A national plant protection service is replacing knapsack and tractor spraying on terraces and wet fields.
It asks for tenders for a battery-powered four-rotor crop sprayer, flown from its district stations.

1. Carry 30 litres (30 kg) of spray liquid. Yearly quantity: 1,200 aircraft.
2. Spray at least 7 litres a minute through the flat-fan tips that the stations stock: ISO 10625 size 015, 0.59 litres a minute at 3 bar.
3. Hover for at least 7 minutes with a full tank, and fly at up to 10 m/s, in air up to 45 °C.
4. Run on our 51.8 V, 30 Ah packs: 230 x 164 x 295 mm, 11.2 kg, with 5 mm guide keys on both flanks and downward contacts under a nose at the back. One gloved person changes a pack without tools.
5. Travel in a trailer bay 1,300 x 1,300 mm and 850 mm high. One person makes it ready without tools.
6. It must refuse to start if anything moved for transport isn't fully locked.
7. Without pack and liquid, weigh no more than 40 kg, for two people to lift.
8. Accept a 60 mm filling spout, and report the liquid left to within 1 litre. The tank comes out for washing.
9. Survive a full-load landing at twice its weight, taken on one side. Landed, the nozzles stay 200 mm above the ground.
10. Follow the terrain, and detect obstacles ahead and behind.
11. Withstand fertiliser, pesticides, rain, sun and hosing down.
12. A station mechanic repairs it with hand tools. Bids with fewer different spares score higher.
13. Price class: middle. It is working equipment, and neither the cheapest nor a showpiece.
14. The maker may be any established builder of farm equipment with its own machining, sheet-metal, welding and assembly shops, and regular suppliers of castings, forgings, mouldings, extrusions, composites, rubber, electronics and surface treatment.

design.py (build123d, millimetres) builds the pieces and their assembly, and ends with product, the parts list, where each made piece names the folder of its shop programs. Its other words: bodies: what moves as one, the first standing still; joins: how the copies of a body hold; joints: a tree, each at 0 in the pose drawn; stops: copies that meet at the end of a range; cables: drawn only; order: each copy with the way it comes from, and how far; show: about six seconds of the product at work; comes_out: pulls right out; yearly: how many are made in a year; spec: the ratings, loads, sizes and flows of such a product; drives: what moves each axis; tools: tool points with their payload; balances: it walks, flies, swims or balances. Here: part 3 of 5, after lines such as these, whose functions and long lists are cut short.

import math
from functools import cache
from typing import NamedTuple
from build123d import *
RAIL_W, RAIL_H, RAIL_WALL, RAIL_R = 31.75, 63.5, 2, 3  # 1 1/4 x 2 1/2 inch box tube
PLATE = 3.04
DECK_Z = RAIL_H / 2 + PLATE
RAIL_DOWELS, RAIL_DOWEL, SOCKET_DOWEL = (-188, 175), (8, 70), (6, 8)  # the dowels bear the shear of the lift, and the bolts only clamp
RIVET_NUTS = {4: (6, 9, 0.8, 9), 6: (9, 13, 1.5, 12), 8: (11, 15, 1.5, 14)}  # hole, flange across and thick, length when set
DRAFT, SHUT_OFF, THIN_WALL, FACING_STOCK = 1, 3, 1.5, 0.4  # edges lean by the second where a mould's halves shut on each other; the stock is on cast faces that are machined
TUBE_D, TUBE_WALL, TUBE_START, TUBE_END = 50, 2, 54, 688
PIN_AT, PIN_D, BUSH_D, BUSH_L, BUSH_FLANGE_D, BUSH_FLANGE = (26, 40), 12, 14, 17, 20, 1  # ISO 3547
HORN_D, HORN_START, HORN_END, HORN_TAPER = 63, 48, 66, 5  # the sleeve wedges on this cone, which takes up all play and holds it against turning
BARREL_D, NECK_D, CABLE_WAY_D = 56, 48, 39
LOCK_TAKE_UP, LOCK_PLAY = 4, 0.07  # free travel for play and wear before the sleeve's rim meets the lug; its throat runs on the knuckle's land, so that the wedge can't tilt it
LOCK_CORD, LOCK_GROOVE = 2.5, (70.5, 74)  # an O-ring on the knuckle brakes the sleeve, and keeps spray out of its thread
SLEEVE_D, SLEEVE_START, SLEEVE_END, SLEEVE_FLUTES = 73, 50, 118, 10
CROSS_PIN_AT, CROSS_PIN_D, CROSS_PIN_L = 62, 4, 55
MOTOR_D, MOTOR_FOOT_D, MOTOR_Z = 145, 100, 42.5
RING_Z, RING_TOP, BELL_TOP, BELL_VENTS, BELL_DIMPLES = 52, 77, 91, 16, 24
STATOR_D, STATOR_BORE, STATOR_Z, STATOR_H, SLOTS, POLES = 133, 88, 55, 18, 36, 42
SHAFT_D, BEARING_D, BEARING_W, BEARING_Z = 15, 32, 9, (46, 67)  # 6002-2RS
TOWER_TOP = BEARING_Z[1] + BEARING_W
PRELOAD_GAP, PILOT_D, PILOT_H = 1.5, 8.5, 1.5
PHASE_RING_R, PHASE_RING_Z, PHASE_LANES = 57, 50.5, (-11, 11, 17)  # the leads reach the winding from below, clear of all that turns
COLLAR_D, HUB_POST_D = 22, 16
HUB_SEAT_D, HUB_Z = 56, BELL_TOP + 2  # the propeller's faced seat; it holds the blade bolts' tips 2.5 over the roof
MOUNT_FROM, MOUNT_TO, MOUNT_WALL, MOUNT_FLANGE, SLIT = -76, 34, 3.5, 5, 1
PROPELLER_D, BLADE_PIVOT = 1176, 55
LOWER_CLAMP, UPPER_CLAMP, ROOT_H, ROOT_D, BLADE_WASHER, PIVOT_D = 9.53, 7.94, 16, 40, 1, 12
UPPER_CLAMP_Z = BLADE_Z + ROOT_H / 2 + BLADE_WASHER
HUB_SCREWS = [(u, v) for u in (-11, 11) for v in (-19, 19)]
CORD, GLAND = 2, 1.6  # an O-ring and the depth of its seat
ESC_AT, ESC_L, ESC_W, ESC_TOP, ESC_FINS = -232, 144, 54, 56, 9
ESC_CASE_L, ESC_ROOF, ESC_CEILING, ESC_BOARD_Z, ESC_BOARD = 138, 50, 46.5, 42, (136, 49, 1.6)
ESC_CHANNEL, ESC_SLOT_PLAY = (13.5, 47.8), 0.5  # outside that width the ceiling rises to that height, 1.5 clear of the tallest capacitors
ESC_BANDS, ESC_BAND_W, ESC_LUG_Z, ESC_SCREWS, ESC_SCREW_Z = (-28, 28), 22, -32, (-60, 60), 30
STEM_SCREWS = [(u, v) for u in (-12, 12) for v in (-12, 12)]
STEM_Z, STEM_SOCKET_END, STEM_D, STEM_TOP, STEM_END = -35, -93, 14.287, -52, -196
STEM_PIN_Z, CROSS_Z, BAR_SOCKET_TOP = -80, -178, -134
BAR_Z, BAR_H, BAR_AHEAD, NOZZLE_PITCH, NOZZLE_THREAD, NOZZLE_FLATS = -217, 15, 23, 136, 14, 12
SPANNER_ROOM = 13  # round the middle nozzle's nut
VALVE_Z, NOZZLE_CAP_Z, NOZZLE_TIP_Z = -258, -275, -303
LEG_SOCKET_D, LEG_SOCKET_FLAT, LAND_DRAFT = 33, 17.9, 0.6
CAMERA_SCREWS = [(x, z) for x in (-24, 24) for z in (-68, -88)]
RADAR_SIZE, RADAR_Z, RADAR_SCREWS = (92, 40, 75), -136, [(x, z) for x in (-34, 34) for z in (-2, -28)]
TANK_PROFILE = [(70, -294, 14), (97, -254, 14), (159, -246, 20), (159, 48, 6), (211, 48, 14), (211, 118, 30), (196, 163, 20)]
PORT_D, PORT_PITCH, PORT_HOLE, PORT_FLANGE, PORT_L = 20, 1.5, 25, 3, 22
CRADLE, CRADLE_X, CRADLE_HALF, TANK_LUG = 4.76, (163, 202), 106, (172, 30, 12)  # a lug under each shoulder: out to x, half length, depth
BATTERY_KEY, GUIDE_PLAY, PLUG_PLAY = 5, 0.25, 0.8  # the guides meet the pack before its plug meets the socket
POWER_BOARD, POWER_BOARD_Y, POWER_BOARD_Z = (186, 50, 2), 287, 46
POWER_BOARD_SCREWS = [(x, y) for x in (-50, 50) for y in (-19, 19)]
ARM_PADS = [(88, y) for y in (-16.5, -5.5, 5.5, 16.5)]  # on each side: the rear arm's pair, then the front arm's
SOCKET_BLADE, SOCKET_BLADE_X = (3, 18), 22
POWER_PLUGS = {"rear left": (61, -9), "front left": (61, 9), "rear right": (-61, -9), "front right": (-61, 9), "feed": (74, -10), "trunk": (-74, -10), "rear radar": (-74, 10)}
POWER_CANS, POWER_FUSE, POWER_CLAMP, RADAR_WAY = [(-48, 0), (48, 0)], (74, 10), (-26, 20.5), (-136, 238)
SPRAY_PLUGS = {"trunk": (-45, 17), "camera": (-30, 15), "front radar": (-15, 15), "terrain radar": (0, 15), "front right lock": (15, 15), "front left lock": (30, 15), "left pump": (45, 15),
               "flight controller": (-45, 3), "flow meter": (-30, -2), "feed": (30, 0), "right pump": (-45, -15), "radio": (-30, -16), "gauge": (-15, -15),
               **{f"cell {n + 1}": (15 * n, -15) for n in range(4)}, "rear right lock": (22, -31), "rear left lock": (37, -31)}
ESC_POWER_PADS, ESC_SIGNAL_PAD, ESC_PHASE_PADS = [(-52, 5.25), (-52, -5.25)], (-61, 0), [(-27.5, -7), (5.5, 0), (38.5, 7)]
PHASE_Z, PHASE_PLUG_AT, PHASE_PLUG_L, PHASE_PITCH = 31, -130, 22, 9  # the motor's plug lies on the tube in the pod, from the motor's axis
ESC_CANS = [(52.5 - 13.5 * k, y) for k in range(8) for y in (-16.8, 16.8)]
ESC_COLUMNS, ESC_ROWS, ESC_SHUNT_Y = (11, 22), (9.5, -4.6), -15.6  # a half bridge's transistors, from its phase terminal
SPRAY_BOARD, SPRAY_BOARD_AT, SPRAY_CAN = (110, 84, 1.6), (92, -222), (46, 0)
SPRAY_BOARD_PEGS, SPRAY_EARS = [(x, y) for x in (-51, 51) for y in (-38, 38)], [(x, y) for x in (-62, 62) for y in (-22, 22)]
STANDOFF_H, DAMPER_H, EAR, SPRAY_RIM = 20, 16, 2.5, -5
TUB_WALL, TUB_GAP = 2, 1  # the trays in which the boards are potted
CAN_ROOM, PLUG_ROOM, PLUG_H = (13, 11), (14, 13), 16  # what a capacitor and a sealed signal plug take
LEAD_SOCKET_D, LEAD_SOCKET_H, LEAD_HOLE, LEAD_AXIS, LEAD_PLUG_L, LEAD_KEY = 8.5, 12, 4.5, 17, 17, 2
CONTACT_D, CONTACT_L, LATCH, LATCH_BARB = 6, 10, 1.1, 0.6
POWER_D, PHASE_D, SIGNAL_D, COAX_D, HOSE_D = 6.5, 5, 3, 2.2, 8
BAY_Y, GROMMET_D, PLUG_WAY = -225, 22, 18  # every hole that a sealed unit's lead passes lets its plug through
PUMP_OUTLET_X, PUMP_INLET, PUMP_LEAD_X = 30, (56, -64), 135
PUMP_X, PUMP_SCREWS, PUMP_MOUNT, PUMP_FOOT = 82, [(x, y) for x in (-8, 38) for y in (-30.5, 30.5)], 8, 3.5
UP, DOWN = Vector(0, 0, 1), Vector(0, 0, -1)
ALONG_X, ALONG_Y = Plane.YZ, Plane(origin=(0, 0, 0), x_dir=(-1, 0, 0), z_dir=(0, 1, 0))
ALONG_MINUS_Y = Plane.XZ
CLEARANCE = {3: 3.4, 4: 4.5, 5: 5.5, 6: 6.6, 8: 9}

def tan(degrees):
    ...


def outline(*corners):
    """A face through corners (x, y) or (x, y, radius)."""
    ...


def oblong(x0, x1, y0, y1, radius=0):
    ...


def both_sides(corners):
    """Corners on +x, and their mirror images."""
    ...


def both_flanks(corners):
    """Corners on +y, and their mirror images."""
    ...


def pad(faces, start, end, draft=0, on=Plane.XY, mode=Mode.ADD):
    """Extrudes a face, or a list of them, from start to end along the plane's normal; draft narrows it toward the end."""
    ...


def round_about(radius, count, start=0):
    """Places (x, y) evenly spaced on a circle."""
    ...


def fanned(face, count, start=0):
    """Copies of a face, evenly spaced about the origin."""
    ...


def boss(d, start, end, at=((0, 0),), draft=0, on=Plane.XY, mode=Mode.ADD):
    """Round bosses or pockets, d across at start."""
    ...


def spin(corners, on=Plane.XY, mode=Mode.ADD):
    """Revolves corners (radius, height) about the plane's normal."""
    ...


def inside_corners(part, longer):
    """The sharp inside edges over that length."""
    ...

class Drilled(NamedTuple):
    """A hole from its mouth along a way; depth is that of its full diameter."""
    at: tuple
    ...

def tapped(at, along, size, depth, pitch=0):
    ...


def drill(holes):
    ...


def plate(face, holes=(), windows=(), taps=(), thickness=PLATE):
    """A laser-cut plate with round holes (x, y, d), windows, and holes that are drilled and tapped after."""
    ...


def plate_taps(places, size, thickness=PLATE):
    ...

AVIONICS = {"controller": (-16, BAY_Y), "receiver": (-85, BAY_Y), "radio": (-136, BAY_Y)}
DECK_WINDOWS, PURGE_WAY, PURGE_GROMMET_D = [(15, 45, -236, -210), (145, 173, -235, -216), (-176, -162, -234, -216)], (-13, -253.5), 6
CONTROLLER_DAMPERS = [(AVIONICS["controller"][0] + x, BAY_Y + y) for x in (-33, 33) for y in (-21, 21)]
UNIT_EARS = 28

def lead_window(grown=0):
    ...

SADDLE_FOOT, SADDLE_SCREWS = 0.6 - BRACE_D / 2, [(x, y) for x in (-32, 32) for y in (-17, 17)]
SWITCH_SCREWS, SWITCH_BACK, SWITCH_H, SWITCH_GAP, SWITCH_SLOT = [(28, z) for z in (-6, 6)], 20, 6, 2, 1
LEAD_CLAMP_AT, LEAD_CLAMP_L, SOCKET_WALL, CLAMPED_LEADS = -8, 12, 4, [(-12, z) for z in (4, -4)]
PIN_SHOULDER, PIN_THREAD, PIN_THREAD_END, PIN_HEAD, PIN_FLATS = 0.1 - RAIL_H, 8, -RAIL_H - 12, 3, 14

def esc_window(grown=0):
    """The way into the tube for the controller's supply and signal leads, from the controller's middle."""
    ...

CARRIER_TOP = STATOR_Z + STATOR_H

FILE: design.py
def make_winding():
    yoke, r = STATOR_BORE / 2 + 5.1, STATOR_D / 2 - 2.4
    with BuildPart() as coil:
        pad(oblong(-4.1, 4.1, STATOR_Z - 3, CARRIER_TOP + 3, 3), yoke, r, 0, ALONG_X)
        pad(oblong(-2.2, 2.2, STATOR_Z, CARRIER_TOP), yoke, r, 0, ALONG_X, Mode.SUBTRACT)
    with BuildPart() as winding:
        with PolarLocations(0, SLOTS):
            add(coil.part)
        spin([(PHASE_RING_R + r, z) for r, z in ((-3, PHASE_RING_Z), (3, PHASE_RING_Z), (3, STATOR_Z - 2), (-3, STATOR_Z - 2))])  # joins the coils to the leads
    return winding.part


RING_BORE, SPIGOT_Z = MOTOR_D - 5, RING_TOP - 3


def make_magnet_ring():
    with BuildSketch() as magnets:
        with PolarLocations(STATOR_D / 2 + 2.3, POLES):
            Rectangle(3.2, 8.4)
    with BuildPart() as ring:
        spin([(RING_BORE / 2, RING_Z), (MOTOR_D / 2, RING_Z), (MOTOR_D / 2, RING_TOP), (RING_BORE / 2, RING_TOP)])
        extrude(Pos(0, 0, STATOR_Z) * magnets.sketch, STATOR_H)
    return ring.part


BELL_HOLES = [tapped((u, v, HUB_Z), DOWN, 5, 13) for u, v in HUB_SCREWS]
BELL_SPIGOT = [(RING_BORE / 2 - 0.53, SPIGOT_Z), (RING_BORE / 2 - 0.03, SPIGOT_Z + 0.5), (RING_BORE / 2 - 0.03, RING_TOP), (MOTOR_D / 2 + 1, RING_TOP)]
BELL_BORE = [(SHAFT_D / 2 + 0.5, TOWER_TOP), (SHAFT_D / 2, TOWER_TOP + 0.5), (SHAFT_D / 2, HUB_Z)]
BELL_CAST_TOP = HUB_Z + FACING_STOCK


def bell_cores(mode=Mode.SUBTRACT):
    boss(3.8, BELL_CAST_TOP, HUB_Z - 11, HUB_SCREWS, 1.5, mode=mode)
    boss(SHAFT_D - 0.6, BELL_CAST_TOP, TOWER_TOP - 0.4, draft=1.5, mode=mode)


@cache
def bell_casting():
    r, roof = MOTOR_D / 2, BELL_TOP - 3
    with BuildPart() as bell:
        spin([(0, BELL_CAST_TOP), (HUB_SEAT_D / 2, BELL_CAST_TOP), (HUB_SEAT_D / 2 + 1, BELL_TOP), (r - 6, BELL_TOP), (r, BELL_TOP - 3), (r - 0.2, SPIGOT_Z), (r - 5.2, SPIGOT_Z), (r - 6, roof - 0.5, 1.5), (12, roof, 1.5), (11.6, TOWER_TOP + 2), (9.8, TOWER_TOP + 1.5), (9.7, TOWER_TOP - 0.4), (0, TOWER_TOP - 0.4)])
        boss(10.6, roof, HUB_Z - 11, HUB_SCREWS, 2)
        pad(fanned(oblong(10.5, r - 12, -1.4, 1.4), 6), roof + 0.5, RING_TOP + 3, 2)  # fan ribs
        boss(5, BELL_TOP, BELL_TOP - 1, round_about(r - 18, BELL_DIMPLES), 10, mode=Mode.SUBTRACT)  # for balancing putty
        pad(fanned(oblong(r - 9, r + 2, -10.2, 10.2), BELL_VENTS), SPIGOT_Z, BELL_TOP - 6.5, 3, mode=Mode.SUBTRACT)
        bell_cores()
    return bell.part


def make_bell():
    with BuildPart() as bell:
        add(bell_casting())
        spin([(RING_BORE / 2 - 0.53, SPIGOT_Z - 1), *BELL_SPIGOT, (MOTOR_D / 2 + 1, SPIGOT_Z - 1)], mode=Mode.SUBTRACT)
        spin([(0, TOWER_TOP - 1), (11, TOWER_TOP - 1), (11, TOWER_TOP), *BELL_BORE, (0, HUB_Z)], mode=Mode.SUBTRACT)
        boss(HUB_SEAT_D + 4, HUB_Z, BELL_CAST_TOP, mode=Mode.SUBTRACT)
        drill(BELL_HOLES)
    return bell.part


SHAFT_END, SHAFT_THREAD, POST_SCREW_THREAD = BEARING_Z[0] + 0.5, 18, 12
SHAFT_PROFILE = [(SHAFT_D / 2 - 0.5, SHAFT_END), (SHAFT_D / 2, SHAFT_END + 0.5), (SHAFT_D / 2, TOWER_TOP), (SHAFT_D / 2 + 0.018, TOWER_TOP + 0.5), (SHAFT_D / 2 + 0.018, HUB_Z), (COLLAR_D / 2, HUB_Z), (COLLAR_D / 2, HUB_Z + LOWER_CLAMP - 0.5),
                 (COLLAR_D / 2 - 0.5, HUB_Z + LOWER_CLAMP), (HUB_POST_D / 2, HUB_Z + LOWER_CLAMP), (HUB_POST_D / 2, UPPER_CLAMP_Z - 0.5), (HUB_POST_D / 2 - 0.5, UPPER_CLAMP_Z)]


def make_shaft():
    """Its collar bears on the bell and centres the hub; its top is the hub's middle post."""
    with BuildPart() as shaft:
        spin([(0, SHAFT_END), *SHAFT_PROFILE, (0, UPPER_CLAMP_Z)])
        drill([tapped((0, 0, SHAFT_END), UP, 8, SHAFT_THREAD), tapped((0, 0, UPPER_CLAMP_Z), DOWN, 6, POST_SCREW_THREAD)])
    return shaft.part


def bush(outside, bore, length, edge=0.3):
    with BuildPart() as ring:
        spin([(bore / 2, 0), (outside / 2 - edge, 0), (outside / 2, edge), (outside / 2, length - edge), (outside / 2 - edge, length), (bore / 2, length)])
    return ring.part


SPACER, RETAINER, PIVOT_SLEEVE = (19, 15.5, BEARING_Z[1] - BEARING_Z[0] - BEARING_W), (20, 8.5, 3), (PIVOT_D - 0.05, 8.2, ROOT_H + 2 * BLADE_WASHER)


def make_bearing_spacer():
    return bush(*SPACER)


def make_retainer():
    return bush(*RETAINER)


def make_pivot_sleeve():
    return bush(*PIVOT_SLEEVE)


def make_blade_washer():
    with BuildPart() as washer:
        spin([(PIVOT_D / 2 + 0.15, 0), (ROOT_D / 2 - 2, 0), (ROOT_D / 2 - 2, BLADE_WASHER), (PIVOT_D / 2 + 0.15, BLADE_WASHER)])
    return washer.part


def clamp_outline(waist):
    end = BLADE_PIVOT + 17
    return outline(*both_sides([(17, waist, 20), (36, 14.5, 30), (end, 18, 16), (end, -18, 16), (36, -14.5, 30), (17, -waist, 20)]))


PIVOT_PLACES = [(-BLADE_PIVOT, 0), (BLADE_PIVOT, 0)]
LOWER_CLAMP_HOLES = [*plate_taps(PIVOT_PLACES, 8, LOWER_CLAMP), *(Drilled((u, v, LOWER_CLAMP), DOWN, CLEARANCE[5], LOWER_CLAMP + 1, countersink=11.2) for u, v in HUB_SCREWS), Drilled((0, 0, LOWER_CLAMP), DOWN, COLLAR_D - 0.5, LOWER_CLAMP + 1, ream=COLLAR_D + 0.03)]
UPPER_CLAMP_HOLES = [*(Drilled((u, v, UPPER_CLAMP), DOWN, 8.2, UPPER_CLAMP + 1, countersink=17.9) for u, v in PIVOT_PLACES), Drilled((0, 0, UPPER_CLAMP), DOWN, CLEARANCE[6], UPPER_CLAMP + 1, countersink=13.4)]


def make_lower_clamp(holes=LOWER_CLAMP_HOLES):
    return plate(clamp_outline(27), taps=holes, thickness=LOWER_CLAMP)


def make_upper_clamp(holes=UPPER_CLAMP_HOLES):
    return plate(clamp_outline(21), taps=holes, thickness=UPPER_CLAMP)


# ======== Motor controller, from its own middle on the tube's axis

ESC_FOOT, ESC_SIDE, ESC_CHIN = 26, 3.5, 6.5

ESC_UNDERSIDE = [(ESC_CHANNEL[0] - 1, ESC_CEILING), ESC_CHANNEL, (ESC_W / 2 - ESC_SIDE, ESC_CHANNEL[1])]
ESC_CASE_HOLES = [Drilled((u, side * ESC_W / 2, ESC_SCREW_Z), (0, -side, 0), 2.5, 5.5, 3, 4.6) for u in ESC_SCREWS for side in (-1, 1)]


def case_section():
    """The extruded heat sink: fins above, slots for the board below. It is potted fins down, so the board lies on the slots' upper faces."""
    half, inside, slot = ESC_W / 2, ESC_W / 2 - ESC_SIDE, ESC_BOARD[1] / 2 + 0.3
    low, high = ESC_BOARD_Z - ESC_SLOT_PLAY, ESC_BOARD_Z + ESC_BOARD[2]
    wall = [*ESC_UNDERSIDE, (inside, high), (slot, high), (slot, low), (inside, low), (inside, ESC_FOOT), (half, ESC_FOOT), (half, ESC_ROOF)]
    fins = [corner for k in range(ESC_FINS // 2) for y in [half - 3 - k * (half - 3) / (ESC_FINS // 2)] for corner in ((y + 1.2, ESC_ROOF), (y + 0.8, ESC_TOP), (y - 0.8, ESC_TOP), (y - 1.2, ESC_ROOF))]
    return both_sides([*wall, *fins, (1.2, ESC_ROOF), (0.8, ESC_TOP)])


def make_controller_case():
    with BuildPart() as case:
        pad(outline(*case_section()), -ESC_CASE_L / 2, ESC_CASE_L / 2, 0, ALONG_X)
        drill(ESC_CASE_HOLES)
    return case.part


def esc_room(mode=Mode.SUBTRACT):
    """What a clamp half goes round: the case and the tube."""
    end = ESC_CASE_L / 2 + 0.2
    pad(outline(*both_sides([(end - ESC_CHIN + 1, 9), (end, ESC_FOOT - 0.5), (end, 60)])), ESC_W / 2, -1, -SHUT_OFF, ALONG_Y, mode)
    boss(TUBE_D, -100, 100, on=ALONG_X, mode=mode)


def lead_way(mode=Mode.SUBTRACT):
    pad(oblong(-100, 100, 21.7, 34.3), 0, 17, SHUT_OFF, ALONG_Y, mode)


ESC_LUG = 7


def make_controller_clamp():
    """One of two like halves, on +y."""
    flank, gap, end = ESC_W / 2 + 2.5, SLIT / 2, ESC_L / 2 + 0.5
    with BuildPart() as clamp:
        pad(outline(*both_sides([(end - ESC_CHIN, 6, 2), (end, ESC_FOOT - 1, 2), (end, ESC_ROOF + 0.4, 2)])), gap, flank, 0.7, ALONG_Y)
        for u in ESC_BANDS:
            with BuildPart() as band:
                pad(outline((gap, 8), (flank - 1.2, 8), (flank - 1.5, -28, 27), (gap, -28)), u - 20, u + 20, 0, ALONG_X)
                pad(oblong(-u - ESC_BAND_W / 2, -u + ESC_BAND_W / 2, -40, 20), gap, flank, DRAFT, ALONG_Y, Mode.INTERSECT)
                pad(oblong(-u - 8, -u + 8, ESC_LUG_Z - 5.5, -20, 4), gap, ESC_LUG - 2.5, DRAFT, ALONG_Y)
        esc_room()
        lead_way()
        boss(CLEARANCE[4], 0, ESC_LUG, [(u, ESC_LUG_Z) for u in ESC_BANDS], 0, ALONG_Y, Mode.SUBTRACT)
        boss(CLEARANCE[3], ESC_W / 2, flank, [(u, ESC_SCREW_Z) for u in ESC_SCREWS], 0, ALONG_Y, Mode.SUBTRACT)
    return clamp.part


def part_rooms(places, size, start, end):
    """Where parts stand in the potting, which closes round each of them; a group of small ones is drawn as one room."""
    pad([oblong(x - size[0] / 2, x + size[0] / 2, y - size[1] / 2, y + size[1] / 2, 1) for x, y in places], start, end, mode=Mode.SUBTRACT)


def make_controller_potting():
    """Seals the board, anchors its soldered leads, and fills the whole gap between its copper and the heat sink. The case's ends are dammed for the pour.."""
    inside, face = ESC_W / 2 - ESC_SIDE, ESC_BOARD_Z - 4
    with BuildPart() as potting:
        pad(outline(*both_sides([*ESC_UNDERSIDE, (inside, face)])), -ESC_CASE_L / 2, ESC_CASE_L / 2, 0, ALONG_X)
        pad(oblong(-ESC_BOARD[0] / 2, ESC_BOARD[0] / 2, -inside, inside), ESC_BOARD_Z, ESC_BOARD_Z + ESC_BOARD[2], mode=Mode.SUBTRACT)
        top, phases = ESC_BOARD_Z + ESC_BOARD[2], [x for x, y in ESC_PHASE_PADS]
        part_rooms([(x + u, y) for x in phases for u in ESC_COLUMNS for y in ESC_ROWS], (10.2, 12), top, top + 2.4)
        part_rooms([(x, ESC_SHUNT_Y - 0.7) for x in phases], (7.4, 4.4), top, top + 2.7)
        part_rooms([(x + sum(ESC_COLUMNS) / 2 + 0.6, ESC_SHUNT_Y) for x in phases], (15, 8.4), top, top + 1.6)  # shunts and their amplifier
        part_rooms([(-46.5, -3.5)], (39, 35), top, top + 2.1)  # controller
        part_rooms([(-46.5, 18.6)], (39, 8), top, top + 3)  # converter
        part_rooms([(x + sum(ESC_COLUMNS) / 2, -1) for x in phases], (7, 8), ESC_BOARD_Z - 2.6, ESC_BOARD_Z)
        part_rooms(ESC_CANS, CAN_ROOM, face, ESC_BOARD_Z)
        for d, places in ((LEAD_SOCKET_D, ESC_PHASE_PADS), (POWER_D, ESC_POWER_PADS), (SIGNAL_D + 2, [ESC_SIGNAL_PAD])):
            boss(d, face, ESC_BOARD_Z, places, mode=Mode.SUBTRACT)
    return potting.part


def make_controller_board():
    holes = [(x, y, LEAD_HOLE) for x, y in ESC_POWER_PADS + ESC_PHASE_PADS]
    return plate(oblong(-ESC_BOARD[0] / 2, ESC_BOARD[0] / 2, -ESC_BOARD[1] / 2, ESC_BOARD[1] / 2, 1), holes, thickness=ESC_BOARD[2])


# ======== Spray bar, from the motor's axis; x runs along the bar

STEM_FLANGE, STEM_SOCKET_D, BAR_SOCKET_D, STEM_BOLT_HOLE = 3.5, 22, 20, 4.2
STEM_HOLES = [Drilled((0, -STEM_D / 2, z), (0, 1, 0), STEM_BOLT_HOLE, STEM_D + 1) for z in (STEM_PIN_Z, CROSS_Z)]
STEM_SOCKET_HOLES = [Drilled((0, -STEM_SOCKET_D / 2, STEM_PIN_Z), (0, 1, 0), STEM_BOLT_HOLE, STEM_SOCKET_D + 1)]
BAR_HOLES = [Drilled((0, BAR_SOCKET_D / 2 + 1, CROSS_Z), (0, -1, 0), STEM_BOLT_HOLE, BAR_SOCKET_D + 3)]


@cache
def stem_socket_moulding():
    with BuildPart() as socket:
        pad(oblong(-17, 17, -17, 17, 5), STEM_Z, STEM_Z - STEM_FLANGE, DRAFT)
        boss(STEM_SOCKET_D + 0.3, STEM_Z, STEM_SOCKET_END, draft=0.6)
        boss(STEM_D, STEM_Z, STEM_TOP + 3, draft=DRAFT, mode=Mode.SUBTRACT)
        fillet(inside_corners(socket.part, 30), 1.8)
        boss(STEM_D + 0.15, STEM_TOP, STEM_SOCKET_END, draft=-0.5, mode=Mode.SUBTRACT)
        boss(CLEARANCE[4], STEM_Z, STEM_Z - STEM_FLANGE, STEM_SCREWS, mode=Mode.SUBTRACT)
    return socket.part


def make_stem_socket():
    with BuildPart() as socket:
        add(stem_socket_moulding())
        drill(STEM_SOCKET_HOLES)
    return socket.part


def make_stem():
    with BuildPart() as stem:
        boss(STEM_D, STEM_TOP, STEM_END)
        boss(STEM_D - 2 * THIN_WALL, STEM_TOP, STEM_END, mode=Mode.SUBTRACT)
        drill(STEM_HOLES)
    return stem.part


NOZZLE_BOSS_H, EYES = 3.5, [(x, -BAR_AHEAD) for x in (-NOZZLE_PITCH, 0, NOZZLE_PITCH)]


def nozzle_eyes(mode=Mode.SUBTRACT):
    """Two flats in each eye hold a nozzle's fan square to the flight while its nut is tightened."""
    with BuildPart() as eyes:
        boss(NOZZLE_THREAD + 0.5, BAR_Z, BAR_Z + NOZZLE_BOSS_H, EYES, DRAFT)
        half = NOZZLE_FLATS / 2 + 0.2
        pad(oblong(-2 * NOZZLE_PITCH, 2 * NOZZLE_PITCH, -BAR_AHEAD - half, half - BAR_AHEAD), BAR_Z, BAR_Z + NOZZLE_BOSS_H, DRAFT, mode=Mode.INTERSECT)
    return add(eyes.part, mode=mode)


def bar_hollow(mode=Mode.SUBTRACT):
    """Cores the socket out under the stem's seat."""
    spin([(0, BAR_Z), (STEM_D / 2, BAR_Z), (STEM_D / 2 - (STEM_END - 3 - BAR_Z) * tan(DRAFT), STEM_END - 3, 1.5), (0, STEM_END - 3)], mode=mode)


@cache
def bar_moulding():
    with BuildPart() as bar:
        pad(oblong(-NOZZLE_PITCH, NOZZLE_PITCH, -BAR_AHEAD - 7, -BAR_AHEAD + 7), BAR_Z, BAR_Z + 3)
        pad(outline(*both_sides([(8, 0), (42, 5.5 - BAR_AHEAD)])), BAR_Z, BAR_Z + 3)
        for side in (-1, 1):  # the ribs fall toward the outer nozzles; a stay ties them to the socket
            pad(outline(*((side * x, y) for x, y in ((8, -0.5), (40, 6.3 - BAR_AHEAD), (32, 5 - BAR_AHEAD), (7, -4.2)))), BAR_Z + 3, BAR_Z + BAR_H, DRAFT)
            for y in (-5.5, 5.5):
                low, high = (oblong(*sorted((side * root, side * reach)), y - BAR_AHEAD - half, y - BAR_AHEAD + half) for root, reach, half in ((SPANNER_ROOM, NOZZLE_PITCH - 10, 1.4), (SPANNER_ROOM + 0.3, NOZZLE_PITCH - 24, 1.1)))
                loft([Plane.XY.offset(BAR_Z + 3) * low, Plane.XY.offset(BAR_Z + BAR_H) * high], ruled=True)
        fillet([edge for edge in inside_corners(bar.part, 100) if abs(edge.center().Y + BAR_AHEAD) < 5], 1.5)
        boss(21, BAR_Z, BAR_Z + NOZZLE_BOSS_H, EYES, DRAFT)
        boss(BAR_SOCKET_D + 1.4, BAR_Z, BAR_SOCKET_TOP, draft=0.55)
        boss(STEM_D + 0.1, STEM_END, BAR_SOCKET_TOP, draft=-0.5, mode=Mode.SUBTRACT)
        bar_hollow()
        nozzle_eyes()
        fillet([edge for edge in inside_corners(bar.part, 20) if edge.geom_type == GeomType.LINE and edge.length < 25], 1.5)
    return bar.part


def make_spray_bar():
    with BuildPart() as bar:
        add(bar_moulding())
        drill(BAR_HOLES)
    return bar.part


# ======== Boards


def board(size, holes, slots=()):
    return plate(oblong(-size[0] / 2, size[0] / 2, -size[1] / 2, size[1] / 2, 3), holes, slots, thickness=size[2])


PLUS_PADS, MINUS_PADS = ([(side * x, y) for side in (1, -1) for x, y in ARM_PADS[(side * pole < 0)::2]] for pole in (1, -1))
ALL_ARM_PADS = PLUS_PADS + MINUS_PADS


def make_power_board():
    w, h = SOCKET_BLADE
    holes = [(x, y, 4.3) for x, y in POWER_BOARD_SCREWS] + [(x, y, LEAD_HOLE) for x, y in ALL_ARM_PADS]
    return board(POWER_BOARD, holes, [oblong(x - w / 2, x + w / 2, -h / 2, h / 2, 1.4) for x in (-SOCKET_BLADE_X, SOCKET_BLADE_X)])


def make_spray_board():
    return board(SPRAY_BOARD, [(x, y, 3.2) for x, y in SPRAY_BOARD_PEGS])


def tub(size, rim, floor, wall, mode=Mode.ADD):
    """The room round a board from a tray's rim to its floor, grown by a wall."""
    x, y = (side / 2 + TUB_GAP + wall for side in size[:2])
    with BuildPart() as room:
        pad(oblong(-x, x, -y, y, 4 + wall), rim, floor + math.copysign(wall, floor - rim), DRAFT)
        fillet(room.edges().group_by(Axis.Z)[-(floor > rim)], TUB_WALL / 2 + wall)
    add(room.part, mode=mode)


# The trays are drawn from their board's underside. The power tray is open on top, and stands on the rear deck.
POWER_RIM, POWER_FLOOR, POWER_FOOT, SOCKET_LEG_D = 8, -3.5, DECK_Z - POWER_BOARD_Z, 9
POWER_PROPS = [(x, y) for x in (-88, 88) for y in (-11, 11)]
SPRAY_ROOF = 7.5


def power_tray_room(mode=Mode.SUBTRACT):
    tub(POWER_BOARD, POWER_RIM, POWER_FLOOR, 0, mode)


def power_tray_holes(mode=Mode.SUBTRACT):
    boss(CLEARANCE[4] + 0.2, 0, POWER_FOOT, POWER_BOARD_SCREWS, LAND_DRAFT, mode=mode)


def make_power_tray():
    with BuildPart() as tray:
        tub(POWER_BOARD, POWER_RIM, POWER_FLOOR, TUB_WALL)
        power_tray_room()
        for end in (0, POWER_FOOT):  # bosses for the screws, and props between the lead sockets
            boss(SOCKET_LEG_D, POWER_FLOOR - 1, end, POWER_BOARD_SCREWS, DRAFT)
            boss(2.8, POWER_FLOOR - 1, end, POWER_PROPS, DRAFT)
        power_tray_holes()
    return tray.part


def make_power_potting():
    top = POWER_BOARD[2]
    with BuildPart() as potting:
        power_tray_room(Mode.ADD)
        add([make_power_tray(), board(POWER_BOARD, []), Pos(0, 0, top) * make_battery_socket()], mode=Mode.SUBTRACT)
        boss(CLEARANCE[4] + 0.3, POWER_FLOOR, POWER_RIM, POWER_BOARD_SCREWS, mode=Mode.SUBTRACT)
        boss(LEAD_SOCKET_D, top, POWER_RIM, ALL_ARM_PADS, mode=Mode.SUBTRACT)
        part_rooms(POWER_CANS, CAN_ROOM[::-1], top, POWER_RIM)
        part_rooms(POWER_PLUGS.values(), PLUG_ROOM, top, POWER_RIM)
        part_rooms([POWER_FUSE], (8, 17), top, top + 5)
        part_rooms([POWER_CLAMP], (9, 7), top, top + 2.6)
    return potting.part


def spray_tray_room(mode=Mode.SUBTRACT):
    tub(SPRAY_BOARD, SPRAY_RIM, SPRAY_ROOF, 0, mode)


def make_spray_tray():
    """It is fitted turned over, with its sealed plugs up and in sight; four pegs place the board for the pour."""
    top = SPRAY_BOARD[2]
    with BuildPart() as tray:
        tub(SPRAY_BOARD, SPRAY_RIM, SPRAY_ROOF, TUB_WALL)
        pad([oblong(*sorted((x * 0.9, x * 1.07)), y - 5, y + 5, 3) for x, y in SPRAY_EARS], SPRAY_RIM, SPRAY_RIM + EAR, DRAFT)
        spray_tray_room()
        boss(4.6, SPRAY_ROOF, top, SPRAY_BOARD_PEGS, DRAFT)
        boss(3, top, -1, SPRAY_BOARD_PEGS, 3)
        boss(CLEARANCE[3], SPRAY_RIM, SPRAY_RIM + EAR, SPRAY_EARS, mode=Mode.SUBTRACT)
    return tray.part


def make_spray_potting():
    with BuildPart() as potting:
        spray_tray_room(Mode.ADD)
        add([make_spray_tray(), board(SPRAY_BOARD, [])], mode=Mode.SUBTRACT)
        part_rooms([SPRAY_CAN], CAN_ROOM[::-1], SPRAY_RIM, 0)
        part_rooms(SPRAY_PLUGS.values(), PLUG_ROOM, SPRAY_RIM, 0)
        part_rooms([(0, 0)], (97, 80), SPRAY_BOARD[2], SPRAY_BOARD[2] + 4.9)
    return potting.part


# ======== Standard parts

CAP_HEAD = {3: (5.5, 3, 2.5), 4: (7, 4, 3), 5: (8.5, 5, 4), 6: (10, 6, 5), 8: (13, 8, 6)}  # ISO 4762: across, high, key
BUTTON_HEAD = {3: (5.7, 1.65, 2), 4: (7.6, 2.2, 2.5), 5: (9.5, 2.75, 3), 6: (10.5, 3.3, 4), 8: (14, 4.4, 5)}  # ISO 7380
SUNK_HEAD = {5: (11.2, 3.1, 3), 6: (13.44, 3.72, 4), 8: (17.92, 4.96, 5)}  # ISO 10642
LOCK_NUT = {3: (5.5, 2.4, 4), 4: (7, 3.2, 5), 5: (8, 4.7, 6.2)}  # ISO 10511: flats, hexagon, high


def hexagon(flats):
    return outline(*round_about(flats / math.sqrt(3), 6))


@cache
def make_screw(name):
    """A screw by its standard and size, such as ISO4762 M5x16."""
    standard, size = name.split()
    d, length = map(float, size.lstrip("M").split("x"))
    if standard == "ISO4762":
        wide, high, key = CAP_HEAD[d]
        head = [(d / 2, 0), (wide / 2, 0), (wide / 2, high * 0.9), (wide * 0.45, high), (0, high)]
    elif standard == "ISO7380":
        wide, high, key = BUTTON_HEAD[d]
        head = [(d / 2, 0), (wide / 2, 0), (wide / 2, high * 0.15), (wide * 0.45, high * 0.4), (wide * 0.22, high), (0, high)]
    elif standard == "ISO10642":
        (wide, deep, key), high = SUNK_HEAD[d], 0
        head = [(d / 2, -deep), (wide / 2, 0), (0, 0)]
    else:
        high, key = d * 0.83, d * 0.6
        head = [(d / 2, 0), (d * 0.95, 0), (d * 0.95, high * 0.58), (d * 0.62, high), (0, high)]
    with BuildPart() as screw:
        spin([(0, -length), (d * 0.39, -length), (d / 2, d * 0.12 - length), *head])
        pad(hexagon(key), high, high - key * 0.55, mode=Mode.SUBTRACT)
    return screw.part


@cache
def make_nut(d):
    flats, thick, high = LOCK_NUT[d]
    with BuildPart() as nut:
        pad(hexagon(flats), 0, thick)
        boss(flats * 0.93, thick, high, draft=18)
        boss(d, 0, high, mode=Mode.SUBTRACT)
    return nut.part


PIN_NUT_H = 9.4


def make_pin_nut():
    with BuildPart() as nut:
        spin([(0, 0), (8.95, 0), (8.95, 1.2), (6, 2.4), (0, 2.4)])
        pad(hexagon(13), 0, 7.4)
        boss(12.2, 7.4, PIN_NUT_H, draft=18)
        boss(PIN_THREAD, 0, PIN_NUT_H, mode=Mode.SUBTRACT)
    return nut.part


def make_bearing_spring():
    inner, outer, thick, swing = 13.6, BEARING_D / 2 - 0.3, 0.35, PRELOAD_GAP / 2 - 0.025
    with BuildPart() as wave:
        heights = [(angle, PRELOAD_GAP / 2 + swing * math.cos(math.radians(3 * angle))) for angle in range(0, 121, 10)]
        loft([Rot(0, 0, angle) * (Plane.XZ * oblong(inner, outer, z - thick / 2, z + thick / 2)) for angle, z in heights])
    with BuildPart() as spring:
        with PolarLocations(0, 3):
            add(wave.part)
    return spring.part


def make_bearing_inner_ring():
    return bush(20.4, SHAFT_D, BEARING_W, 0.1)


def make_bearing_outer_ring():
    return bush(BEARING_D, 20.6, BEARING_W)


def make_hinge_bush():
    with BuildPart() as flanged:
        bore, r, flange, end = PIN_D / 2 + 0.02, BUSH_D / 2 + 0.005, BUSH_FLANGE_D / 2, BUSH_FLANGE - BUSH_L
        spin([(bore, BUSH_FLANGE - 0.5), (bore + 0.5, BUSH_FLANGE), (flange - 0.8, BUSH_FLANGE), (flange, 0.3), (flange, 0), (r, 0), (r, end + 0.5), (r - 0.4, end), (bore, end)])
    return flanged.part


def dowel(d, length):
    with BuildPart() as pin:
        spin([(0, 0), (d * 0.4, 0), (d / 2, d / 10), (d / 2, length - d / 10), (d * 0.4, length), (0, length)])
    return pin.part


def make_cross_pin():
    return dowel(CROSS_PIN_D, CROSS_PIN_L)


def make_rail_dowel():
    return dowel(*RAIL_DOWEL)


def make_socket_dowel():
    return dowel(*SOCKET_DOWEL)


def make_standoff():
    with BuildPart() as standoff:
        pad(hexagon(5.5), 0, STANDOFF_H)
        boss(3, 0, -5)
        boss(3, STANDOFF_H, STANDOFF_H - 6, mode=Mode.SUBTRACT)
    return standoff.part


DAMPER_D, DAMPER_WALL, DAMPER_NECK, DAMPER_STUD = 16, 1.2, 6, 5


def make_damper():
    """A hollow ball between a stud and a tapped insert. On four of them the flight controller swings at 11 to 17 Hz, far under the blades' 48."""
    r, neck, low, top, wall = DAMPER_D / 2, DAMPER_NECK / 2, 1.5, DAMPER_H - DAMPER_STUD - 0.5, DAMPER_WALL
    belly = (top - low) / 2 - 0.3
    with BuildPart() as mount:
        spin([(0, -DAMPER_STUD), (1.5, -DAMPER_STUD), (1.5, 0), (neck, 0), (neck, low), (r, low, belly), (r, top, belly), (neck, top), (neck, DAMPER_H), (0, DAMPER_H)])
        spin([(0, low + wall), (r - wall, low + wall, belly - wall), (r - wall, top - wall, belly - wall), (1.5, top - wall), (1.5, DAMPER_H), (0, DAMPER_H)], mode=Mode.SUBTRACT)
    return mount.part


def make_pump_mount():
    d, across, stud = 4, 12, 6
    with BuildPart() as mount:
        spin([(0, -stud), (d / 2, -stud), (d / 2, 0), (across / 2, 0), (across / 2 - 1, PUMP_MOUNT / 2, 4), (across / 2, PUMP_MOUNT), (d / 2, PUMP_MOUNT), (d / 2, PUMP_MOUNT - stud), (0, PUMP_MOUNT - stud)])
    return mount.part


def rivet_nut(d):
    """As set in the tube's wall, whose face is z = 0."""
    hole, flange, thick, length = RIVET_NUTS[d]
    r, behind = hole / 2, -RAIL_WALL
    with BuildPart() as nut:
        spin([(d / 2, thick), (flange / 2, thick), (flange / 2, 0), (r, 0), (r, behind), (r + 0.9, behind), (r + 0.9, behind - 1.2), (r, behind - 1.6), (r, -length), (d / 2, -length)])
    return nut.part


def make_cover_nut():
    return rivet_nut(4)


def make_cell_nut():
    return rivet_nut(6)


def make_tank_lock_nut():
    return rivet_nut(8)


def o_ring(bore, cord=CORD):
    with BuildPart() as ring:
        Torus((bore + cord) / 2, cord / 2)
    return ring.part


def make_friction_ring():
    return o_ring(PIVOT_D)


def make_lock_ring():
    return o_ring(BARREL_D, LOCK_CORD)


def make_port_seal():
    return o_ring(PORT_D)


# ======== Bought units


def eared_case(size, ears):
    """A sealed case on z = 0, with an ear for each screw."""
    pad(oblong(-size[0] / 2, size[0] / 2, -size[1] / 2, size[1] / 2, 4), 0, size[2], 2)
    pad([oblong(*sorted((x * 0.5 - 5 * (not x), x + math.copysign(5, x))), *sorted((y * 0.5, y + math.copysign(4.5, y))), 3) for x, y in ears], 0, EAR)
    boss(CLEARANCE[3], 0, EAR, ears, mode=Mode.SUBTRACT)


def plugs(places, start, on, size=(9, 5), length=7):
    pad([oblong(x - size[0] / 2, x + size[0] / 2, z - size[1] / 2, z + size[1] / 2, 1) for x, z in places], start, start + math.copysign(length, start), 0, on)


UNIT_EAR_PLACES = [(0, -UNIT_EARS), (0, UNIT_EARS)]


def make_flight_controller():
    with BuildPart() as unit:
        eared_case((56, 52, 20), [(x - AVIONICS["controller"][0], y - BAY_Y) for x, y in CONTROLLER_DAMPERS])
        plugs([(0, 11), (-12, 11), (12, 11)], 26, ALONG_X, length=3)
        plugs([(-7, 11), (7, 11)], -26, ALONG_X)
        pad(oblong(-18, 18, -16, 16, 4), 20, 23, 20)
    return unit.part


def make_receiver():
    with BuildPart() as unit:
        eared_case((48, 46, 26), UNIT_EAR_PLACES)
        boss(6.5, 26, 33, RECEIVER_SOCKETS)
    return unit.part


def make_radio():
    with BuildPart() as unit:
        eared_case((46, 46, 24), UNIT_EAR_PLACES)
        fan = Plane(origin=(4, 4, 0))
        boss(28, 24, 19, on=fan, mode=Mode.SUBTRACT)
        boss(11, 19, 23.5, on=fan)
        pad(fanned(oblong(5, 13, -0.6, 0.6), 7), 19, 23, 0, fan)
        boss(6.5, 24, 31, RADIO_SOCKETS)
    return unit.part


RECEIVER_SOCKETS, RADIO_SOCKETS = [(-12, -12), (12, -12), (0, 7)], [(-16, -4), (-16, 4), (14, -16)]
METER_OUTLETS, METER_INLET_Z, METER_FOOT = [(y, 37.5) for y in (-11, 11)], 21.5, -DECK_Z - EAR


def make_flow_meter():
    """Two channels, each with an inlet below and two outlets, and the purge valve on top."""
    with BuildPart() as unit:
        eared_case((34, 37, 47), UNIT_EAR_PLACES)
        boss(22, 47, 63)
        boss(12, -24, 24, METER_OUTLETS, 0, ALONG_X)
        boss(12, -PUMP_OUTLET_X - 6, PUMP_OUTLET_X + 6, [(0, METER_INLET_Z)], 0, ALONG_X)
        for side in (-1, 1):
            boss(11.6, METER_INLET_Z, 11.5, [(side * PUMP_OUTLET_X, 0)])
            boss(8, METER_INLET_Z, 11.5, [(side * PUMP_OUTLET_X, 0)], mode=Mode.SUBTRACT)
            boss(8, side * 24, side * 12, METER_OUTLETS, 0, ALONG_X, Mode.SUBTRACT)
    return unit.part


def make_left_pump():
    """Hangs from z = 0; its head is toward -x."""
    inlet, outlet = [(PUMP_INLET[0] - PUMP_X, PUMP_INLET[1] + DECK_Z + PUMP_MOUNT)], [(PUMP_OUTLET_X - PUMP_X, 0)]
    with BuildPart() as pump:
        pad(oblong(-14, 44, -36, 36, 5), 0, -PUMP_FOOT)
        pad(oblong(-14, 44, -14, 14), 0, -15)
        spin([(0, -20), (26, -20), (26, 62, 4), (12, 62), (12, 67), (0, 67)], Plane(origin=(0, 0, -35), z_dir=(1, 0, 0)))
        pad(oblong(-34, 34, -70, -6, 14), -66, -18, 0, ALONG_X)
        pad(oblong(-36, 36, -72, -4, 15), -46, -40, 0, ALONG_X)
        boss(14, 30, 42, inlet, 0, ALONG_MINUS_Y)
        boss(10, 24, 42, inlet, 0, ALONG_MINUS_Y, Mode.SUBTRACT)
        boss(12, -6, 3, outlet)
        boss(8, -10, 3, outlet, mode=Mode.SUBTRACT)
        boss(CLEARANCE[4], 0, -PUMP_FOOT, PUMP_SCREWS, mode=Mode.SUBTRACT)
    return pump.part


def make_right_pump():
    with BuildPart() as pump:
        mirror(make_left_pump(), Plane.YZ)
    return pump.part


def make_camera():
    """Looks along z, with a lamp on each side of its lens."""
    with BuildPart() as camera:
        pad(oblong(-36, 36, -20, 20, 6), 0, 34, 2)
        boss(24, 34, 38, draft=15)
        boss(15, 38, 36, mode=Mode.SUBTRACT)
        boss(11, 34, 32, LAMPS, mode=Mode.SUBTRACT)
        boss(6, 34, 33, [(-14, -13)], mode=Mode.SUBTRACT)  # light sensor
        boss(4, 0, 7, [(x, z - CAMERA_Z) for x, z in CAMERA_SCREWS], mode=Mode.SUBTRACT)
    return camera.part


CAMERA_Z, LAMPS = -78, [(-21, 2), (21, 2)]


def make_lamp():
    with BuildPart() as lamp:
        spin([(0, 0), (5.4, 0), (5.4, 2), (3, 3.4), (0, 3.8)])
    return lamp.part


def make_radar():
    """Looks along z."""
    w, deep, h = RADAR_SIZE
    with BuildPart() as radar:
        pad(oblong(-w / 2, w / 2, -h / 2, h / 2, 7), 0, deep + 6)
        chamfer(radar.edges().group_by(Axis.Z)[-1], 3)
        boss(9, 0, deep - 12, [(x, y) for x in (-w / 2 + 1, w / 2 - 1) for y in (-h / 2 + 14, h / 2 - 14, h / 2 - 5)])
        pad(oblong(-25, 25, 4 - h / 2, 10 - h / 2, 2), deep + 6, deep + 4, mode=Mode.SUBTRACT)
        boss(6, deep + 6, deep + 3, [(x, 7 - h / 2) for x in (-33, 33)], mode=Mode.SUBTRACT)
        boss(4, 0, 8, RADAR_SCREWS, mode=Mode.SUBTRACT)
    return radar.part


def make_terrain_radar():
    with BuildPart() as radar:
        pad(oblong(-44.5, 44.5, -27, 27, 6), 0, -15, 3)
        boss(4, 0, -8, SADDLE_SCREWS, mode=Mode.SUBTRACT)
    return radar.part


def make_rtk_antenna():
    with BuildPart() as antenna:
        spin([(0, -14), (12.2, -14), (12.3, 0), (13.5, 0), (13, 18, 3), (0, 18)])
    return antenna.part


def make_whip_antenna():
    """Its foot lies on the controller clamp's lugs."""
    with BuildPart() as whip:
        pad(oblong(ESC_BANDS[0] - 6, ESC_BANDS[1] + 6, ESC_LUG_Z - 5, ESC_LUG_Z + 4, 2), ESC_LUG - 2.5, ESC_LUG - 1, 0, ALONG_Y)
        spin([(0, ESC_LUG_Z + 4), (6, ESC_LUG_Z + 4), (6, -60), (4, -117, 3), (0, -117)])
        boss(CLEARANCE[4], 0, 10, [(u, ESC_LUG_Z) for u in ESC_BANDS], 0, ALONG_Y, Mode.SUBTRACT)
    return whip.part


HOSE_AT = (-41, 17)


def make_hose_clip():
    flank = ESC_W / 2 + 2.5
    with BuildPart() as clip:
        pad(oblong(-flank - 1.5, -flank, HOSE_AT[1] - 1.5, ESC_SCREW_Z + 5), -5, 5, 0, ALONG_X)
        pad(oblong(HOSE_AT[0], -flank, HOSE_AT[1] - 1.5, HOSE_AT[1] + 1.5), -5, 5, 0, ALONG_X)
        boss(12, -5, 5, [HOSE_AT], 0, ALONG_X)
        boss(8.4, -5, 5, [HOSE_AT], 0, ALONG_X, Mode.SUBTRACT)
        boss(CLEARANCE[3], flank, flank + 2, [(0, ESC_SCREW_Z)], 0, ALONG_MINUS_Y, Mode.SUBTRACT)
    return clip.part


def make_lock_switch():
    """On the socket's back, face to face with the sleeve's rim. It is set in its slots, which follow the whole take-up, to let go a sixth of a turn from the wedge."""
    back, face = HORN_D / 2, SLEEVE_START - SWITCH_GAP
    with BuildPart() as switch:
        pad(outline(*both_flanks([(SWITCH_BACK, 10, 2), (36, 10, 2), (38, 4), (face, 4, 1)])), back, back + SWITCH_H, 0, ALONG_MINUS_Y)
        half = CLEARANCE[3] / 2
        pad([oblong(u - half - SWITCH_SLOT, u + half + LOCK_TAKE_UP, z - half, z + half, half - 0.1) for u, z in SWITCH_SCREWS], back, back + SWITCH_H, 0, ALONG_MINUS_Y, Mode.SUBTRACT)
    return switch.part


def make_lead_clamp():
    """On the inner face of the socket's back. It holds an arm's supply pair, so that the fold draws on the coil in the tube and not on the plugs."""
    foot, ends = SOCKET_WALL - HORN_D / 2, (LEAD_CLAMP_AT - LEAD_CLAMP_L / 2, LEAD_CLAMP_AT + LEAD_CLAMP_L / 2)
    with BuildPart() as clamp:
        pad(outline(*both_flanks([(foot, 10), (CLAMPED_LEADS[0][0] + 6, 10, 4)])), *ends, 0, ALONG_X)
        boss(POWER_D, *ends, CLAMPED_LEADS, 0, ALONG_X, Mode.SUBTRACT)
        boss(4, foot, foot + 8, [(-LEAD_CLAMP_AT, 0)], 0, ALONG_Y, Mode.SUBTRACT)
    return clamp.part


CATCH_R, CATCH_UNDER = LEAD_SOCKET_D / 2 + LATCH_BARB + 0.2, LEAD_SOCKET_H - 2.4


def solder_pin():
    """The foot of a socket or terminal, which stands on a board's face, z = 0."""
    return [(0, -1.6), (LEAD_HOLE / 2 - 0.1, -1.6), (LEAD_HOLE / 2 - 0.1, 0), (LEAD_SOCKET_D / 2, 0)]


def contact(start, direction, play=0, mode=Mode.ADD):
    """A keyed pin that stands out from a face, or with play the bush for it."""
    r, end = CONTACT_D / 2 + play, start + direction * (CONTACT_L * (1 if direction < 0 else 0.8) + 10 * play)
    spin([(0, start), (r, start), (r, end - direction * 0.6), (r - 0.5, end), (0, end)], mode=mode)
    pad(oblong(0, LEAD_SOCKET_D / 2 - 0.6 + 20 * play, -LEAD_KEY / 2 - play, LEAD_KEY / 2 + play), start, start + direction * (3 + 10 * play), mode=mode)


def lead_socket(plus):
    """Plus has the bush on the board and minus the pin, so that no plug fits the wrong pole."""
    with BuildPart() as socket:
        spin([*solder_pin(), (LEAD_SOCKET_D / 2, CATCH_UNDER), (CATCH_R, CATCH_UNDER), (CATCH_R, CATCH_UNDER + 0.8), (LEAD_SOCKET_D / 2, LEAD_SOCKET_H), (0, LEAD_SOCKET_H)])
        contact(LEAD_SOCKET_H, *((-1, 0.05, Mode.SUBTRACT) if plus else (1,)))
    return socket.part


def lead_plug(plus):
    """Its lead leaves along x; the latch on its back hooks under the socket's collar, and lets go when its tail is pressed."""
    r, top, arm = LEAD_SOCKET_D / 2, LEAD_AXIS + 5, -CATCH_R - 0.15
    with BuildPart() as plug:
        spin([(0, LEAD_SOCKET_H), (r, LEAD_SOCKET_H), (r, top, 0.8), (0, top)])
        boss(LEAD_SOCKET_D - 0.5, 0, LEAD_PLUG_L, [(0, LEAD_AXIS)], 0, ALONG_X)
        barb = [(arm, CATCH_UNDER - 0.05), (LATCH_BARB - CATCH_R, CATCH_UNDER - 0.05), (arm, CATCH_UNDER - 2.2), (arm - LATCH, CATCH_UNDER - 2.2)]
        pad(outline(*barb, (arm - LATCH, top + 3), (arm, top + 3), (arm, top - 1.2), (1 - r, top - 1.2), (1 - r, top - 2.4), (arm, top - 2.4)), -2, 2, 0, ALONG_MINUS_Y)
        contact(LEAD_SOCKET_H, *((-1,) if plus else (1, 0.05, Mode.SUBTRACT)))
    return plug.part


def make_feed_socket():
    return lead_socket(True)


def make_feed_plug():
    return lead_plug(True)


def make_return_socket():
    return lead_socket(False)


def make_return_plug():
    return lead_plug(False)


def make_phase_terminal():
    """Soldered into the controller's board; its crimped lead leaves along x."""
    axis = ESC_BOARD_Z - PHASE_Z
    with BuildPart() as terminal:
        spin([*solder_pin(), (LEAD_SOCKET_D / 2, axis + 4.5, 0.8), (0, axis + 4.5)])
        boss(LEAD_SOCKET_D - 0.5, 0, LEAD_PLUG_L, [(0, axis)], 0, ALONG_X)
    return terminal.part


PHASE_POLES, PHASE_HALF = [(n * PHASE_PITCH, PHASE_Z) for n in (-1, 0, 1)], 1.5 * PHASE_PITCH + 1


def phase_shell():
    high = PHASE_Z - TUBE_D / 2
    return oblong(-PHASE_HALF, PHASE_HALF, PHASE_Z - high, PHASE_Z + high, 3)


def phase_contacts(play=0, mode=Mode.ADD):
    """Three pins and a key, toward -x."""
    boss(CONTACT_D + 2 * play, 0, -CONTACT_L - 10 * play, PHASE_POLES, 0, ALONG_X, mode)
    boss(LEAD_KEY + 2 * play, 0, -4 - 10 * play, [(PHASE_PITCH / 2, PHASE_Z + 3.5)], 0, ALONG_X, mode)


def make_phase_socket():
    """On the controller's three leads; x = 0 is its mouth."""
    catch = PHASE_HALF + LATCH_BARB + 0.2
    with BuildPart() as socket:
        pad(phase_shell(), 0, -PHASE_PLUG_L, 0, ALONG_X)
        pad(outline(*both_flanks([(-4, catch), (-3, catch), (-0.5, PHASE_HALF)])), PHASE_Z - 2.5, PHASE_Z + 2.5)
        phase_contacts(0.05, Mode.SUBTRACT)
    return socket.part

def make_phase_plug():
    """On the motor's three leads, with a latch on each flank for finger and thumb."""
    arm = PHASE_HALF + LATCH_BARB + 0.35
    latch = [(-4.05, arm), (-4.05, PHASE_HALF + 0.2), (-6.5, arm), (-6.5, arm + LATCH), (16, arm + LATCH), (16, arm), (8, arm), (8, PHASE_HALF - 1), (6.8, PHASE_HALF - 1), (6.8, arm)]
    with BuildPart() as plug:
        pad(phase_shell(), 0, PHASE_PLUG_L, 0, ALONG_X)
        pad([outline(*((x, side * y) for x, y in latch)) for side in (-1, 1)], PHASE_Z - 2.5, PHASE_Z + 2.5)
        phase_contacts()
    return plug.part


def make_phase_tie():
    """Round the tube and the phase socket."""
    with BuildSketch() as bundle:
        Circle(TUBE_D / 2)
        add(phase_shell())
        make_hull()
    with BuildSketch() as band:
        add(bundle.sketch)
        offset(amount=1.2)
        add(bundle.sketch, mode=Mode.SUBTRACT)
    with BuildPart() as tie:
        pad(band.sketch.face(), -17, -12.2, 0, ALONG_X)
    return tie.part


def make_lead_bung():
    """Shuts the tube's window, grips the controller's leads and keeps them off the carbon's edge."""
    r, bore = TUBE_D / 2, TUBE_D / 2 - TUBE_WALL
    with BuildPart() as bung:
        for grown, inner, outer in ((LATCH_BARB, bore - 1.5, bore), (0, bore, r), (1.5, r, r + 1.5)):
            with BuildPart() as layer:
                spin([(inner, -80), (outer, -80), (outer, -30), (inner, -30)], ALONG_X)
                pad(esc_window(grown), 0, 30, mode=Mode.INTERSECT)
            add(layer.part)
        for d, places in ((POWER_D, ESC_POWER_PADS), (SIGNAL_D, [ESC_SIGNAL_PAD])):
            boss(d, 0, 30, places, mode=Mode.SUBTRACT)
    return bung.part


def make_window_grommet():
    with BuildPart() as grommet:
        pad(lead_window(), 0, PLATE)
        pad(lead_window(2), PLATE, PLATE + 1.5)
        pad(lead_window(0.6), 0, -1.8, 30)
        pad(lead_window(-1.2), -2, PLATE + 2, mode=Mode.SUBTRACT)
    return grommet.part


CELL_Z, CELL_STUD, CRADLE_Z = RAIL_H / 2 + RIVET_NUTS[6][2], 12, TANK_PROFILE[4][1] - CRADLE
CELL_H = CRADLE_Z - CELL_Z


def make_load_cell():
    with BuildPart() as cell:
        spin([(0, -CELL_STUD), (3, -CELL_STUD), (3, 0), (13, 0), (13, CELL_H - 2, 1), (8, CELL_H - 2), (7.5, CELL_H), (2.5, CELL_H), (2.5, CELL_H - 7), (0, CELL_H - 7)])
    return cell.part


def make_port_boss():
    """Spin-welded into the tank's wall, whose face is z = 0; its mouth seats an O-ring."""
    r, seal, floor = PORT_D / 2, PORT_D / 2 + 1.25 * CORD, PORT_FLANGE - GLAND
    with BuildPart() as port:
        spin([(r, floor), (seal, floor), (seal, PORT_FLANGE), (15, PORT_FLANGE), (15, 0), (PORT_HOLE / 2, 0), (PORT_HOLE / 2, PORT_FLANGE - PORT_L), (r, PORT_FLANGE - PORT_L)])
    return port.part


PORT_STEM = [(16, PORT_FLANGE), (PORT_D / 2, PORT_FLANGE), (PORT_D / 2, PORT_FLANGE - PORT_L)]


def make_level_gauge():
    """A vented head on a stem, with a float at the sump."""
    with BuildPart() as gauge:
        spin([(0, 21), (6, 21), (6, 19), (28.5, 19, 2), (28.5, 4), (16, 4), *PORT_STEM, (4, PORT_FLANGE - PORT_L), (4, -405), (9, -405, 2), (9, -430, 2), (0, -430)])
    return gauge.part


FILTER_L = 40


def make_outlet_filter():
    """Along z from the tank's wall."""
    with BuildPart() as outlet:
        spin([(6, PORT_FLANGE - PORT_L), *PORT_STEM[::-1], (16, 6), (20, 8), (20, 30, 4), (8.5, 32), (8.5, FILTER_L), (6, FILTER_L)])
    return outlet.part


def make_suction_tee():
    """On the back of the sensor plate, under the radar's lower screws."""
    with BuildPart() as tee:
        pad(oblong(-40, 40, -6, 6, 3), 0, -1.5)
        pad(oblong(-7, 7, -6, 6), 0, -14)
        boss(17, -22, 22, [(0, -14)], 0, ALONG_X)
        boss(16, 0, -34, [(0, -14)], 0, ALONG_Y)
        boss(10, -22, 22, [(0, -14)], 0, ALONG_X, Mode.SUBTRACT)
        boss(12, 0, -34, [(0, -14)], 0, ALONG_Y, Mode.SUBTRACT)
        boss(CLEARANCE[4], 0, -1.5, [(x, 0) for x, z in RADAR_SCREWS[::2]], mode=Mode.SUBTRACT)
    return tee.part


CROSS_ARM, BAR_SOCKET_R = 18, BAR_SOCKET_D / 2 + 0.7 - (CROSS_Z - BAR_Z) * tan(0.55)


def make_hose_cross():
    """A push-in cross for 8 mm hose, on a tapped stand-off."""
    with BuildPart() as cross:
        boss(9, BAR_AHEAD - BAR_SOCKET_R, 0, on=ALONG_Y)
        for on in (Plane.XY, ALONG_X):
            boss(14, -CROSS_ARM, CROSS_ARM, on=on)
        for on in (Plane.XY, ALONG_X):
            boss(8, -CROSS_ARM, CROSS_ARM, on=on, mode=Mode.SUBTRACT)
        boss(4, BAR_AHEAD - BAR_SOCKET_R, 4.3, on=ALONG_Y, mode=Mode.SUBTRACT)
    return cross.part


def make_grommet(hole=GROMMET_D, bore=PLUG_WAY):
    groove, lip = hole / 2, hole / 2 + 2
    with BuildPart() as grommet:
        spin([(bore / 2, -1.8), (groove - 0.5, -1.8), (groove + 0.6, 0), (groove, 0), (groove, PLATE), (lip, PLATE), (lip, PLATE + 1.5, 1), (bore / 2, PLATE + 1.5)])
    return grommet.part


def make_hose_grommet():
    return make_grommet(PURGE_GROMMET_D, 3.5)


def make_release_ring():
    return bush(13.5, 8, 4.5, 0.6)


NOZZLE_TOP, HOSE_GRIP = BAR_Z + NOZZLE_BOSS_H + 3.5, 14


def make_nozzle_body():
    """Its stud passes the bar's eye, and holds a push-in socket for the hose; its anti-drip valve points along x."""
    with BuildPart() as body:
        spin([(3, NOZZLE_TOP - HOSE_GRIP), (4, NOZZLE_TOP - HOSE_GRIP), (4, NOZZLE_TOP), (NOZZLE_THREAD / 2, NOZZLE_TOP), (NOZZLE_THREAD / 2, BAR_Z), (9.5, BAR_Z), (9.5, BAR_Z - 5), (6.5, BAR_Z - 8), (6.5, VALVE_Z + 18), (9, VALVE_Z + 16), (9, NOZZLE_CAP_Z - 8), (3, NOZZLE_CAP_Z - 8)])
        pad([oblong(-8, 8, *sorted((side * NOZZLE_FLATS / 2, side * 8))) for side in (-1, 1)], BAR_Z, NOZZLE_TOP, mode=Mode.SUBTRACT)
        valve = Plane(origin=(0, 0, VALVE_Z), z_dir=(1, 0, 0))
        spin([(0, 5), (10, 8), (11, 15), (15.5, 15), (15.5, 28), (10, 29), (9, 42, 2), (0, 42)], valve)
        pad(fanned(oblong(13, 18, -2, 2), 6), 16, 27, 0, valve)
    return body.part


def make_nozzle_nut():
    foot = BAR_Z + NOZZLE_BOSS_H
    with BuildPart() as nut:
        pad(hexagon(17), foot, foot + 3)
        boss(NOZZLE_THREAD, foot, foot + 3, mode=Mode.SUBTRACT)
    return nut.part


def make_nozzle_ring():
    """Frees the collet that grips the hose."""
    return bush(12, 8, 2.5, 0.5)


def make_nozzle_cap():
    """A bayonet cap with its flat fan tip."""
    with BuildPart() as cap:
        spin([(9, NOZZLE_CAP_Z), (12.5, NOZZLE_CAP_Z), (12.5, NOZZLE_CAP_Z - 15), (9, NOZZLE_TIP_Z + 5), (5, NOZZLE_TIP_Z), (0.6, NOZZLE_TIP_Z), (0.6, NOZZLE_TIP_Z + 4), (3, NOZZLE_TIP_Z + 7), (3, NOZZLE_CAP_Z - 8), (9, NOZZLE_CAP_Z - 8)])
        pad(fanned(oblong(11, 15.5, -1.5, 1.5), 4), NOZZLE_CAP_Z - 1, NOZZLE_CAP_Z - 14)
        pad(oblong(-8, 8, -0.7, 0.7), NOZZLE_TIP_Z, NOZZLE_TIP_Z + 2.5, mode=Mode.SUBTRACT)
    return cap.part


POWER_BOARD_TOP = POWER_BOARD_Z + POWER_BOARD[2]
PLUG_HALF, PLUG_Z, BATTERY_NOSE_Z = (36, 11), 66, 92
SOCKET_TOP, SOCKET_LEG_TOP, CATCH_Z, CATCH_W, CATCH_SPARE, CATCH_REACH = BATTERY_NOSE_Z - 4, 61, 81, 40, (0.2, 1.3), PLUG_HALF[1] + PLUG_PLAY + 0.8
